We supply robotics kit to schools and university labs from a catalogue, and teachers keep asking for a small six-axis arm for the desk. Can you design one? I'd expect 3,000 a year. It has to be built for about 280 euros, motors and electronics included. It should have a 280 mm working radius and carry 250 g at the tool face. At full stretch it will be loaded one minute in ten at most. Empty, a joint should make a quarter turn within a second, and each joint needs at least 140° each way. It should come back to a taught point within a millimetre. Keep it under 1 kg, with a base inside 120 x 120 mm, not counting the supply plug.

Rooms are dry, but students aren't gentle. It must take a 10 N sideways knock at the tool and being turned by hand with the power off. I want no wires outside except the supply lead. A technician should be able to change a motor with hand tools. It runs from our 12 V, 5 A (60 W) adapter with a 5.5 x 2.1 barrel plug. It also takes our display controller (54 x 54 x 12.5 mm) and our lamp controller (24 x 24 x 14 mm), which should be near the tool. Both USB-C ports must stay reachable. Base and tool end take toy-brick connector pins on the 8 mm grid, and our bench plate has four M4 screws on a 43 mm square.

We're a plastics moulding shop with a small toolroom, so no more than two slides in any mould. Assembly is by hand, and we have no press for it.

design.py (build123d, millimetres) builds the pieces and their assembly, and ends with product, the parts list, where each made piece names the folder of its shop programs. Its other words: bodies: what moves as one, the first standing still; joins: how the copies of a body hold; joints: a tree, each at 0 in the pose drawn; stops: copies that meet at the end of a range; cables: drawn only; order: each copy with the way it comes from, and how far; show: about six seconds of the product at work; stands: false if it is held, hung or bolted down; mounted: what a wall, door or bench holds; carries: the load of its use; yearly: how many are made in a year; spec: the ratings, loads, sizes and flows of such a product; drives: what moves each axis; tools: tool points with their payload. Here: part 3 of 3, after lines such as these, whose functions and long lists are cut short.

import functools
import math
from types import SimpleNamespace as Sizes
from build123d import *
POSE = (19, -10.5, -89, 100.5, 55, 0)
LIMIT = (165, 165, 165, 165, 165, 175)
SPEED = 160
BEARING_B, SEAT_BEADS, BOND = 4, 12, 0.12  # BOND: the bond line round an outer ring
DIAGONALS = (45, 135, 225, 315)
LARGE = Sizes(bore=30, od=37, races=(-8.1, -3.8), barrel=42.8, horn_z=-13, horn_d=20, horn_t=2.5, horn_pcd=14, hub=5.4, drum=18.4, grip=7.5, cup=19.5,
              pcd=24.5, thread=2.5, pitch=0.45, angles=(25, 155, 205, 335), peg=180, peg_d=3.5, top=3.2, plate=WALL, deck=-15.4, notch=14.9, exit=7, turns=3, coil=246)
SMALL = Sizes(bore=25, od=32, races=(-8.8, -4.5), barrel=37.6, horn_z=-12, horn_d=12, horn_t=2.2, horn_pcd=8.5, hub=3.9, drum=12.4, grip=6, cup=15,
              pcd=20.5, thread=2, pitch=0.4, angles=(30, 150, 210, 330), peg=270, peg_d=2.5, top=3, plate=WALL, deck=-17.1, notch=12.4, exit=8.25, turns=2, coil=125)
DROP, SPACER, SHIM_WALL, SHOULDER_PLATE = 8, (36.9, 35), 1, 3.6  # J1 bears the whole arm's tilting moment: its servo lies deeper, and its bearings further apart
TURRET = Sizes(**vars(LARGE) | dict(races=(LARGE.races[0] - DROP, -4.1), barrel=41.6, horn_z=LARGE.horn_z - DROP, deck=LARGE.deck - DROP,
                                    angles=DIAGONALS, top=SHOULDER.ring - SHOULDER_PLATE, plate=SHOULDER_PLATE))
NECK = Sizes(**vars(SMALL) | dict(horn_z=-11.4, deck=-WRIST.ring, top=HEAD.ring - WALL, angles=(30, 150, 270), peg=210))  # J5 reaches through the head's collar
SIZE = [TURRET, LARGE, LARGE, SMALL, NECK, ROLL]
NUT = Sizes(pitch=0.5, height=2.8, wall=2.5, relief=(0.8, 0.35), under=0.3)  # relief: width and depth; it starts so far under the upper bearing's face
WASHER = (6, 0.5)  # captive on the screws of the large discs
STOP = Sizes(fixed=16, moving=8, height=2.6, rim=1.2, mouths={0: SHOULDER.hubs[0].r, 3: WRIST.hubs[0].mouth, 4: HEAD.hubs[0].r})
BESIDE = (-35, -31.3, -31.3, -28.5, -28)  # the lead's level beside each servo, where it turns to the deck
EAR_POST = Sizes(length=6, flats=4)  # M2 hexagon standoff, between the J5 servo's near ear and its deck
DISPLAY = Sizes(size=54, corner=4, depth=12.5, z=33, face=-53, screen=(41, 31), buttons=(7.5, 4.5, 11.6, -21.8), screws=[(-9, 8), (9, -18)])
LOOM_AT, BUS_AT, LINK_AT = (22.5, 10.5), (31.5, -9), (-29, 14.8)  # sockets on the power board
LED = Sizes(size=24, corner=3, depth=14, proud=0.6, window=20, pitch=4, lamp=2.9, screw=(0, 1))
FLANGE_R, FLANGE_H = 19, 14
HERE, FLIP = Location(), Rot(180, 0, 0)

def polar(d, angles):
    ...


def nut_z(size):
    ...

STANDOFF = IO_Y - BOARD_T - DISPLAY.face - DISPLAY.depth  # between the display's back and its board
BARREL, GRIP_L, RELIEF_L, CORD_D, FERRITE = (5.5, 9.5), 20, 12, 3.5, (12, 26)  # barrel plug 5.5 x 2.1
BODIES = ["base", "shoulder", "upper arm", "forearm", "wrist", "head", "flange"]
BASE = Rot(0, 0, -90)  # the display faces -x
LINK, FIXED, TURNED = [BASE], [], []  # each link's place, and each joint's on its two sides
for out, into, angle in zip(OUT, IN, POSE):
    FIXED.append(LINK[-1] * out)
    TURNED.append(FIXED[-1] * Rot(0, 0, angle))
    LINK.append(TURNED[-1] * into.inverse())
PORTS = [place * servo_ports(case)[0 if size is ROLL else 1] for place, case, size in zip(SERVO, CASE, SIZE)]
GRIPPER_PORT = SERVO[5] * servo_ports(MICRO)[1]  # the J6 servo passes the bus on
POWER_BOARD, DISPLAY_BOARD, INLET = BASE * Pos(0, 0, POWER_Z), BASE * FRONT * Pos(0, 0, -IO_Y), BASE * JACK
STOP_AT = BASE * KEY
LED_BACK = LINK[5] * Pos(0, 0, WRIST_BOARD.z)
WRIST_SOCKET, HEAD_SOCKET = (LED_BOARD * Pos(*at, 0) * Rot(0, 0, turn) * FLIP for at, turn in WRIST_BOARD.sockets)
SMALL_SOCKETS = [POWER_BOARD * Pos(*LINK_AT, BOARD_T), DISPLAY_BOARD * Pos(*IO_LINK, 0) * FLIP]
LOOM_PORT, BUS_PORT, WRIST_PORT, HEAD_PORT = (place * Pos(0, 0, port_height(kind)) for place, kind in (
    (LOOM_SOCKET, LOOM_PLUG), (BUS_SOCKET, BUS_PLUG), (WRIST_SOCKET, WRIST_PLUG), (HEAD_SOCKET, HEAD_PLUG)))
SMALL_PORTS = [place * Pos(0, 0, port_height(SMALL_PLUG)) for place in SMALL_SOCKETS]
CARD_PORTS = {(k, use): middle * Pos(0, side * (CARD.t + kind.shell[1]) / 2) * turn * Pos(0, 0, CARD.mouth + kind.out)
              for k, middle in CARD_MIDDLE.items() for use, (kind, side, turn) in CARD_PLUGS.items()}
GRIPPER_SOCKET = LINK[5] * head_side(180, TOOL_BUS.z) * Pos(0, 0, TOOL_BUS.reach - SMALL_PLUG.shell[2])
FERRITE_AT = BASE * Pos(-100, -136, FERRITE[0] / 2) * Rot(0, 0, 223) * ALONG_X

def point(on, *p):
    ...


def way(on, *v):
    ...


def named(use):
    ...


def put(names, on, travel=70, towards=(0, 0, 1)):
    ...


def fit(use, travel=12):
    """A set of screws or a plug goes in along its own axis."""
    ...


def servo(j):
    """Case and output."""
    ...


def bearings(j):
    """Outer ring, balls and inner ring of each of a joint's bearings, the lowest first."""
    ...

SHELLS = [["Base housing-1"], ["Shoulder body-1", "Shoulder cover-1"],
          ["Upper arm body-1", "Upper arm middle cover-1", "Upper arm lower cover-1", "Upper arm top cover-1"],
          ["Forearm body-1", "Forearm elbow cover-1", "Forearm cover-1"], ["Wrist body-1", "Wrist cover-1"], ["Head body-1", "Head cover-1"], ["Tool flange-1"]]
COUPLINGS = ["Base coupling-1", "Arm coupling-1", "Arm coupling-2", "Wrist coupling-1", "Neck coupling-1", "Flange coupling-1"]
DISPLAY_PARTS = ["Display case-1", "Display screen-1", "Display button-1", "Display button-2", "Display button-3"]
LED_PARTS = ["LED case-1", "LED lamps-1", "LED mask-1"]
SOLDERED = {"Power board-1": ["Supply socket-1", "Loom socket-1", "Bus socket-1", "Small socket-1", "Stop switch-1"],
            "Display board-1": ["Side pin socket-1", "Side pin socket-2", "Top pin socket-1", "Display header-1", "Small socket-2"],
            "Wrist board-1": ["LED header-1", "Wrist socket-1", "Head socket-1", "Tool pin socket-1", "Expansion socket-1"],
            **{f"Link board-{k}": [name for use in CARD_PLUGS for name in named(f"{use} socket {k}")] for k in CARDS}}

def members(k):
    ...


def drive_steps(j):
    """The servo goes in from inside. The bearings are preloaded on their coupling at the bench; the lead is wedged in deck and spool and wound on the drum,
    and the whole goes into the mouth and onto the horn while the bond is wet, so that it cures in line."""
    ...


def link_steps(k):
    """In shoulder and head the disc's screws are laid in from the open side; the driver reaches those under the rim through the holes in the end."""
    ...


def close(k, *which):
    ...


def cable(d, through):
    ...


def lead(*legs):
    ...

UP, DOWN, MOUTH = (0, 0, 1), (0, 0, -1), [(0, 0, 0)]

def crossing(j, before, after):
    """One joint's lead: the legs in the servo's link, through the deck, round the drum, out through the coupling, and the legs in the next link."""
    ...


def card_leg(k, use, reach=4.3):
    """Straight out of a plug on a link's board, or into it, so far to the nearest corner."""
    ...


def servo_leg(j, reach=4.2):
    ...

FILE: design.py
# Electrics
#   12 V, 5 A: adapter, by lead 14, through the barrel plug and a 5 A fuse on the power board.
#   7.4 V, 5 A (6 A for a moment, which is its limit): step-down converter on the power board, and after it a slow 5 A fuse. It feeds only the servos.
#     A shunt clamp beside that fuse takes what they give back as they lower or brake the arm, and holds the rail at 8 V; they bear 8.4.
#   5 V, 1.2 A: step-down converter on the power board, from 12 V through a blocking diode. It feeds the display controller by lead 13
#     and the LED controller by leads 1 to 5, so both run on when a blocked arm pulls the 7.4 V down, and neither's USB can feed the servos.
#   The stop button latches, and cuts the 7.4 V converter's enable and the coil of a relay. The relay's contact then falls closed and puts 3.3 ohm
#     across the dead 7.4 V, so that the motors brake the sinking arm. Pulling the barrel plug does the same. There are no other brakes, and no fans.
#   Leads 1 to 5 each cross one joint, from the power board over the four link boards to the wrist board, and have a plug at each end. They are flat,
#     1 x 3.4, fine-stranded in FEP: ground and 7.4 V in 22 AWG (lead 5: 26 AWG), 1 Mbit/s data and 5 V in 26 AWG. The plugs of leads 1 to 4 bear 5 A.
#   Every lead is wired pin 1 to pin 1, and no cores cross. Leads 1 to 5: ground, data, 5 V, 7.4 V. Leads 6 to 12: ground, 7.4 V, data, as at the servos.
#     Lead 13: data, 5 V, ground.
#   J1 to J3: driver and 12-bit magnetic encoder inside each servo, 2.5 A stalled; 24 AWG and 3 A plugs. J1 by lead 6, J2 and J3 by leads 7 and 8 from their links' boards.
#   J4 and J5: driver and encoder inside each servo, 1.5 and 0.9 A stalled; 24 AWG and 2 A plugs, by leads 9 and 10 from their links' boards.
#   J6, the same as J5: by lead 11 in 26 AWG from the wrist board, behind a resettable 1.5 A fuse. Its second socket feeds the gripper's by lead 12.
#   Holding 250 g at full reach the servos draw 3.4 A, and setting off from there 4.1 A for 0.3 s. A stalled servo shuts off after 2 s;
#     if several stall at once, the converter and its fuse limit the current in lead 1.
#   Leads 1 and 6 lie in a service loop round the J1 servo, so that the housing lifts clear of the display with both plugged in;
#     lead 4 has one under the J5 servo, so that the wrist's board lifts out, and leads 11 and 12 hang beside the J6 servo, so that the head's cover does.
CABLES = [
    crossing(0, [(0, LOOM_PORT, MOUTH), (0, BASE, [(*LOOM_AT, 38), (33, 3, 38), (33, -10, 38), (13, -13.5, 38), (11, -27, 40), (-11, -27, 40), (-13, -13.5, 38), (-30, -10, 36), (-30, 0, 36)])],
             [(1, LINK[1], [(50, TURRET.exit, 0), (50, TURRET.exit, -16.3)]), card_leg(1, "in")]),
    crossing(1, [card_leg(1, "out"), (1, FIXED[1], [(39, 8, -43.8), (39, 14.6, BESIDE[1]), (22, 14.6, BESIDE[1])])],
             [(2, LINK[2], [(0, -LARGE.exit, -16.3)]), card_leg(2, "in")]),
    crossing(2, [card_leg(2, "out"), (2, LINK[2], [(46, 6, 11.3)]), (2, FIXED[2], [(31.4, 14.6, BESIDE[2]), (22, 14.6, BESIDE[2])])],
             [(3, LINK[3], [(0, -LARGE.exit, -16.3)]), card_leg(3, "in")]),
    crossing(3, [card_leg(3, "out"), (3, LINK[3], [(40, 5, 11.3)]), (3, FIXED[3], [(36, 13, BESIDE[3])])],
             [(4, LINK[4], [(0, -SMALL.exit, -22.7), (0, 5, -22.7), (-9, 3, -21.5), (-8, -4.5, -19.8)]), card_leg(4, "in")]),
    crossing(4, [card_leg(4, "out", 5.5), (4, LINK[4], [(2, 10.5, 8.5)])],
             [(5, LINK[5], [(25.6, 0, NECK.exit), (25.6, 10.5, -4)]), (5, WRIST_PORT, [(0, 0, 9.8), *MOUTH])]),
    lead((0, BUS_PORT, MOUTH), (0, BASE, [(*BUS_AT, 29), (13, -13.5, 29), (11, -26, 29), (-11, -26, 29), (-14.8, -12, 29), (-14.8, 14, 29)]),
         (0, PORTS[0], [(9.6, 0, -7.6), (9.6, 0, 4.4), (0, 0, 4.4), *MOUTH])),
    lead(card_leg(1, "stub", 8.5), (1, LINK[1], [(36.8, 1, 15.5)]), servo_leg(1)),
    lead(card_leg(2, "stub", 8), servo_leg(2, 12)),
    lead(card_leg(3, "stub", 7.5), (3, LINK[3], [(44, 2, 14.5), (62, 13.7, 3.5)]), servo_leg(3)),
    lead(card_leg(4, "stub"), (4, LINK[4], [(-3, 12.2, 7.5)]), servo_leg(4)),
    lead((5, HEAD_PORT, [*MOUTH, (0, 0, 17)]), (5, LINK[5], [(0, 12, -11), (10, 12.3, -9)]), servo_leg(5)),
    lead((5, GRIPPER_PORT, [*MOUTH, (0, 0, 4.2)]), (5, LINK[5], [(10, -12.3, -9), (0, -12, -11), (-9.9, -9.5, -10)]), (5, GRIPPER_SOCKET, [(0, 0, -4.4), *MOUTH])),
    lead((0, SMALL_PORTS[0], MOUTH), (0, BASE, [(*LINK_AT, 32), (LINK_AT[0], -11, 32)]), (0, SMALL_PORTS[1], [(0, 0, 12.8), *MOUTH])),
    cable(CORD_D, [(0, point(on, *at), way(on, *towards)) for on, at, towards in (
        (INLET, (0, 0, GRIP_L + RELIEF_L), UP), (BASE, (-70, -87, 14), (-0.4, -0.9, -0.3)), *[(FERRITE_AT, (0, 0, s * FERRITE[1] / 2), UP) for s in (-1, 1)],
        (BASE, (-160, -197, 2), (-0.7, -0.7, 0)), (BASE, (-215, -259, 2), (-0.75, -0.65, 0)))]),
]


def moulded(name, finish="white plastic"):
    return {name: {"folder": name.lower().replace(" ", "_"), "material": "ABS", "finish": finish}}


def machined(name, **more):
    return {"folder": name.lower().replace(" ", "_"), "material": "aluminium 6061-T6", "finish": "aluminium", **more}


def bought(what, material, finish, grams, **more):
    return {"bought": what, "material": material, "finish": finish, "grams": grams, **more}


def reach(seconds, *angles):
    return {"move": {f"J{j + 1}": angle - POSE[j] for j, angle in enumerate(angles)}, "seconds": seconds}


def tapped(points, d, pitch, top, depth):
    return [{"male": False, "d": d, "pitch": pitch, "from": [x, y, top], "to": [x, y, top - depth]} for x, y in points]


def nut_thread(size):
    return [{"male": True, "d": size.bore, "pitch": NUT.pitch, "from": [0, 0, size.top], "to": [0, 0, nut_z(size) - NUT.under]}]


GREY = "#9a9c9f plastic"
LARGE_SERVO = "serial bus servo 45.2 x 24.7 x 35, 345:1 metal gears, 12-bit magnetic encoder, 7.4 V 2.5 A, 1.9 N m"
MINI_SERVO = "serial bus servo mini 36 x 15 x 29, metal gears, magnetic encoder, 7.4 V 1.5 A, 0.9 N m"
SMALL_SERVO = "serial bus servo micro 23 x 12 x 28, metal gears, magnetic encoder, 7.4 V 0.9 A, 0.45 N m"
DISPLAY_UNIT = "display controller module 54 x 54, 2 inch screen, three buttons, USB-C, 5 V 0.5 A"
LED_UNIT = "LED controller module 24 x 24 x 14, 5 x 5 RGB matrix, 5 V 0.5 A"

product = {
    "name": "Six-axis desktop robot arm",
    "yearly": 3000,
    "pieces": {
        **moulded("Base floor", GREY), **moulded("Base housing", GREY), **moulded("Tool flange", GREY), **moulded("Stop button", "#c0242b plastic"),
        **{name: piece for shell in SHELLS[1:6] for copy in shell for name, piece in moulded(copy[:-2]).items()},
        **{name: machined(name, threads=nut_thread(size)) for name, size in zip((copy[:-2] for copy in COUPLINGS), SIZE)},
        **{name: machined(name, threads=tapped([(0, 0)], size.bore, NUT.pitch, NUT.height, NUT.height)) for name, size in (("Large ring nut", LARGE), ("Small ring nut", SMALL))},
        "Bearing spacer": machined("Bearing spacer"),
        "Lead wedge": {"folder": "lead_wedge", "material": "silicone", "finish": "black rubber"},
        **{name: {"folder": name.lower().replace(" ", "_"), "material": "FR4", "finish": "green"} for name in ("Power board", "Display board", "Wrist board", "Link board")},
        "Large servo case": bought(LARGE_SERVO, "PA6-GF30", "black plastic", 51),
        "Large servo output": bought(LARGE_SERVO, "aluminium", "aluminium", 4, threads=tapped(polar(LARGE.horn_pcd, DIAGONALS), LARGE.thread, LARGE.pitch, 0, LARGE.horn_t)),
        "Mini servo case": bought(MINI_SERVO, "aluminium", "black paint", 33.5),
        "Small servo case": bought(SMALL_SERVO, "aluminium", "black paint", 18.5),
        **{f"{name} servo output": bought(what, "aluminium", "aluminium", 1.5, threads=tapped(polar(SMALL.horn_pcd, DIAGONALS), SMALL.thread, SMALL.pitch, 0, SMALL.horn_t))
           for name, what in (("Mini", MINI_SERVO), ("Small", SMALL_SERVO))},
        **{f"{name} bearing {part}": bought(f"thin section bearing {number}, {size.bore} x {size.od} x {BEARING_B}", "bearing steel", "ground steel", round(grams * share, 1))
           for name, number, size, grams in (("Large", 6706, LARGE, 8), ("Small", 6705, SMALL, 7)) for part, share in (("outer ring", 0.48), ("inner ring", 0.42), ("balls", 0.1))},
        **{f"{name} shim": bought(f"precision shim for a bearing's outer ring, {size.od - 2 * SHIM_WALL} x {size.od} x 0.3", "stainless steel", "steel", 0.25)
           for name, size in (("Large", LARGE), ("Small", SMALL))},
        "Display case": bought(DISPLAY_UNIT, "PC", "black plastic", 36, threads=tapped(DISPLAY.screws, 2.5, 0.45, -STANDOFF, -STANDOFF - 3)),
        "Display screen": bought(DISPLAY_UNIT, "glass", "#45484f plastic", 4),
        "Display button": bought(DISPLAY_UNIT, "PC", "#b4b4b4 plastic", 0.1),
        "LED case": bought(LED_UNIT, "PC", "#77797b plastic", 6.5, threads=tapped([LED.screw], 2, 0.4, 0, -5)),
        "LED lamps": bought(LED_UNIT, "PC", "#5cffb0 plastic", 0.6),
        "LED mask": bought(LED_UNIT, "PC", "#12a050 plastic", 0.2),
        "Supply socket": bought("DC barrel socket 5.5 x 2.1, for boards, 24 V 5 A", "PBT", "black plastic", 1.7),
        "Stop switch": bought("latching push switch for boards, right angle, 8 x 8 x 12, changeover, 30 V 0.1 A", "PBT", "black plastic", 1.2),
        "Friction ring": bought("firm wool felt strip 7 x 3 x 102", "felt", "#cfcabd plastic", 0.5),
        "Supply plug": bought("barrel plug 5.5 x 2.1 on the lead of a 12 V 5 A adapter", "PVC", "black plastic", 4),
        "Ferrite sleeve": bought("ferrite sleeve 12 x 26, moulded on the adapter's lead", "ferrite", "black plastic", 8),
        "Loom socket": bought("keyed board socket, 4 pins, 3.0 pitch, through-hole, 5 A (Molex Micro-Fit 43650-0415)", "PA6", "black plastic", 1),
        "Loom plug": bought("keyed crimp plug with latch, 4 pins, 3.0 pitch, contacts for 22 and 26 AWG, 5 A (Molex Micro-Fit 43645-0400)", "PA6", "black plastic", 1),
        "Lead socket": bought("keyed flat board socket, 4 pins, 2.0 pitch, surface mount with hold-down tabs, 5 A (Molex Pico-Lock 205338-0004)", "PA6", "black plastic", 0.25),
        "Lead plug": bought("keyed flat crimp plug with latches, 4 pins, 2.0 pitch, 5 A (Molex Pico-Lock)", "PA6", "black plastic", 0.15),
        "Stub socket": bought("keyed flat board socket, 3 pins, 1.5 pitch, surface mount with hold-down tabs, 3 A (Molex Pico-Lock 504050-0391)", "PA6", "black plastic", 0.15),
        "Stub plug": bought("keyed flat crimp plug with latches, 3 pins, 1.5 pitch, 3 A (Molex Pico-Lock)", "PA6", "black plastic", 0.1),
        "Wrist socket": bought("keyed board socket, 4 pins, 1.25 pitch, surface mount with hold-down tabs, 2.5 A (Hirose DF13C-4P-1.25V)", "PA6", "#e8e2d0 plastic", 0.15),
        "Wrist plug": bought("keyed crimp plug, 4 pins, 1.25 pitch, 2.5 A", "PA6", "#e8e2d0 plastic", 0.1),
        "Head socket": bought("keyed board socket, 3 pins, 1.25 pitch, surface mount with hold-down tabs, 2.5 A (Hirose DF13C-3P-1.25V)", "PA6", "#e8e2d0 plastic", 0.1),
        "Head plug": bought("keyed crimp plug, 3 pins, 1.25 pitch, 2.5 A", "PA6", "#e8e2d0 plastic", 0.1),
        "Bus socket": bought("keyed board socket, 3 pins, 2.5 pitch, 3 A", "PA6", "#e8e2d0 plastic", 0.4),
        "Bus plug": bought("keyed crimp plug, 3 pins, 2.5 pitch, 3 A", "PA6", "#e8e2d0 plastic", 0.4),
        "Small socket": bought("keyed board socket, 3 pins, 2.0 pitch, through-hole, 2 A (JST B3B-PH-K)", "PA6", "#e8e2d0 plastic", 0.2),
        "Gripper socket": bought("keyed snap-in panel socket, 3 pins, 2.0 pitch, 2 A", "PA6", "#e8e2d0 plastic", 0.2),
        "Small plug": bought("keyed crimp plug, 3 pins, 2.0 pitch, 2 A", "PA6", "#e8e2d0 plastic", 0.2),
        "Side pin socket": bought("pin socket 1 x 15, 2.54 pitch, right angle", "PBT", "black plastic", 1.3),
        "Top pin socket": bought("pin socket 1 x 8, 2.54 pitch, right angle", "PBT", "black plastic", 0.7),
        "Tool pin socket": bought("pin socket 1 x 5, 2.54 pitch, right angle, surface mount", "PBT", "black plastic", 0.4),
        "Expansion socket": bought("pin socket 1 x 4, 2.54 pitch, right angle, surface mount", "PBT", "black plastic", 0.4),
        "Display header": bought("pin header 2 x 15, 2.54 pitch, bar 2.54, pins 6", "PBT", "black plastic", 1.6),
        "LED header": bought("low-profile pin header 2 x 5, 2.54 pitch, bar 1.5, pins 3.5, 5 above the board", "PBT", "black plastic", 0.5),
        # The machine screws are bought with a nylon locking patch, and the tapping screws with a thread for plastics
        "Horn screw": {"bought": "ISO7380 M2.5x10"}, "Small horn screw": {"bought": "ISO7045 M2x8"}, "Small disc screw": {"bought": "ISO7045 M2x6"},
        "Display screw": {"bought": "ISO7380 M2.5x5"}, "Module screw": {"bought": "ISO7045 M2x4"},
        "Deck screw": {"bought": "ISO10642 M2x5"}, "Wrist side screw": {"bought": "ISO7045 M1.6x4"},
        "Ear post": bought("hexagon standoff M2 x 6, female-female, 4 across flats, brass", "brass", "brass", 0.55,
                           threads=tapped([(0, 0)], SMALL.thread, SMALL.pitch, EAR_POST.length, EAR_POST.length)),
        **{name: bought(f"button head screw M2.5 x {length} with captive washer", "steel", "zinc steel", grams,
                        threads=[{"male": True, "d": LARGE.thread, "pitch": LARGE.pitch, "from": [0, 0, 0], "to": [0, 0, WASHER[1] - length]}])
           for name, length, grams in (("Long disc screw", 8, 0.5), ("Disc screw", 6, 0.4))},
        **{name: {"bought": f"TAPPING {size}", "finish": "blackened steel"}
           for name, size in (("Short screw", "2x7"), ("Cover screw", "2x8"), ("Wrist screw", "1.7x7"), ("Base screw", "2.9x9.5"))},
        "Bench insert": {"bought": "INSERT M4x6"}, "Tool insert": {"bought": "INSERT M2.5x4"}, "Wrist insert": {"bought": "INSERT M1.6x2"},
    },
    "bodies": {name: members(k) for k, name in enumerate(BODIES)},
    "joins": [
        # Outer rings and spacer are bonded with a two-part acrylic, since a press in ABS would relax.
        *[[bearing[0], SHELLS[j][0], "glue"] for j in range(6) for bearing in bearings(j)], ["Bearing spacer-1", "Base housing-1", "glue"], ["Friction ring-1", "Bearing spacer-1", "glue"],
        *[[*named(f"nut {j}"), COUPLINGS[j], "glue"] for j in range(6)],  # thread locker
        *[[servo(j)[0], SHELLS[j][0], "press"] for j in (1, 2, 4)],  # between the cheeks
        *[[wedge, seat, "press"] for j in range(5) for use, seat in (("deck", SHELLS[j][0]), ("spool", COUPLINGS[j])) for wedge in named(f"{use} wedge {j}")],
        # Plugs are held by their contact springs and friction latches, and come off by hand
        ["Supply plug-1", "Supply socket-1", "press"],
        ["Stop button-1", "Stop switch-1", "press"],
        *[[*named(f"plug {j}"), servo(j)[0], "press"] for j in range(6)],
        *[[*named(f"{use} plug {k}"), *named(f"{use} socket {k}"), "press"] for k, use in CARD_PORTS],
        *[[*named(use), seat, "press"] for use, seat in (("loom", "Loom socket-1"), ("loom end", "Wrist socket-1"), ("bus", "Bus socket-1"), ("head bus", "Head socket-1"),
                                                         ("link", "Small socket-1"), ("display link", "Small socket-2"), ("gripper", servo(5)[0]))],
        *[[part, board, "solder"] for board, parts in SOLDERED.items() for part in parts],
        ["Gripper socket-1", "Head cover-1", "snap"],
        # The inserts are set hot, and the plastic melts into their knurls
        *[[name, piece, "press"] for use, piece in (("bench inserts", "Base floor-1"), ("tool inserts", "Tool flange-1"), ("wrist insert", "Wrist body-1")) for name in named(use)],
    ],
    "joints": [{"name": f"J{j + 1}", "type": "hinge", "on": BODIES[j], "moves": BODIES[j + 1], "at": point(FIXED[j], 0, 0, 0), "axis": way(FIXED[j], *UP),
                "range": [-LIMIT[j] - POSE[j], LIMIT[j] - POSE[j]]} for j in range(6)],
    "stops": [{"joint": f"J{j + 1}", "at": side * (180 - (STOP.fixed + STOP.moving) / 2) - POSE[j], "between": [SHELLS[j + 1][0], SHELLS[j][0]]} for j in STOP.mouths for side in (-1, 1)],
    # Rated torque is taken as a third of the stall torque. J4 holds 250 g at 0.29 N m at most, within its rating.
    "drives": [{"joint": f"J{j + 1}", "by": servo(j), "rated": rated, "peak": peak, "speed": SPEED}
               for j, (rated, peak) in enumerate([(0.65, 1.9)] * 3 + [(0.3, 0.9)] + [(0.15, 0.45)] * 2)],
    "tools": [{"on": "Tool flange-1", "at": point(LINK[6], 0, 0, FLANGE_H), "payload_kg": 0.25}],
    "cables": CABLES,
    "carries": [{"on": ["Tool flange-1"], "newtons": 2.5}],
    # Each lead comes with its plugs, though these are listed alone. Its flat plug, 12 x 2, goes through the slots in deck and coupling before their wedges do,
    # and then through the next link's plate
    "order": [
        {"put": ["Base floor-1"]}, fit("bench inserts"),
        {"group": "power", "steps": [{"put": ["Power board-1"]}, put(SOLDERED["Power board-1"], HERE, 15), put(named("loom") + named("bus"), HERE, 16)]},
        put(["@power"], HERE, 40), fit("power board", 30),
        {"group": "display", "steps": [{"put": ["Display board-1"]}, put(SOLDERED["Display board-1"][:4], DISPLAY_BOARD, 15), put(["Small socket-2"], SMALL_SOCKETS[1], 10),
                                       put(DISPLAY_PARTS, DISPLAY_BOARD, 20), fit("display"), fit("display link")]},
        put(["@display"], HERE, 60), fit("link"),
        {"group": "housing", "steps": [{"put": SHELLS[0]}, *drive_steps(0)]},
        put(["@housing"], HERE, 70), fit("base", 40), put(["Stop button-1"], STOP_AT, 20),
        *link_steps(1), *close(1, 1), fit("cover 1", 30),
        *link_steps(2), *close(2, 1), fit("tabs", 30), *close(2, 2, 3), fit("cover 2", 30), fit("arm tip"),
        *link_steps(3), *close(3, 1, 2), fit("cover 3", 30),
        *link_steps(4), *close(4, 1), fit("cover 4", 20), fit("wrist side", 40),
        *link_steps(5),
        {"group": "LED", "steps": [{"put": ["Wrist board-1"]}, put(["LED header-1"], LED_BACK, 10), put(["Wrist socket-1"], WRIST_SOCKET, 10),
                                   put(SOLDERED["Wrist board-1"][2:], WRIST_SOCKET, 10), put(LED_PARTS, LED_BACK, 15), fit("LED module"), fit("loom end"), fit("head bus")]},
        {"group": "head cover", "steps": [{"put": ["Head cover-1"]}, put(["@LED"], LINK[5], 40, DOWN), fit("wrist board", 25), put(["Gripper socket-1"], GRIPPER_SOCKET, 8)]},
        put(["@head cover"], LINK[5], 45), fit("cover 5", 45),
        {"group": "flange", "steps": [{"put": SHELLS[6]}, fit("tool inserts")]},
        put(["@flange"], LINK[6], 20), fit("disc 5", 20),
        put(["Supply plug-1"], INLET, 20), put(["Ferrite sleeve-1"], HERE, 20),  # both come moulded on the adapter's lead
    ],
    "show": [{"light": True, "seconds": 0.2},
             reach(1.5, -55, -20, 70, 0, 0, 0), reach(0.7, -55, -65, 70, 45, 0, 45), reach(0.6, -55, -20, 70, 0, 0, 45),
             reach(1.4, 115, -20, 70, 0, 0, -135), reach(0.7, 115, -65, 70, 45, 0, -135), reach(0.6, 115, -20, 70, 0, 0, -135), reach(1.5, *POSE)],
    "stands": False, "mounted": ["Base floor-1"],
    "spec": {"grams": 930, "volts": 12, "watts": 60, "loads": [{"on": "Tool flange-1", "newtons": 10, "way": way(FIXED[1], *UP)}]},  # the load: a knock from the side
}
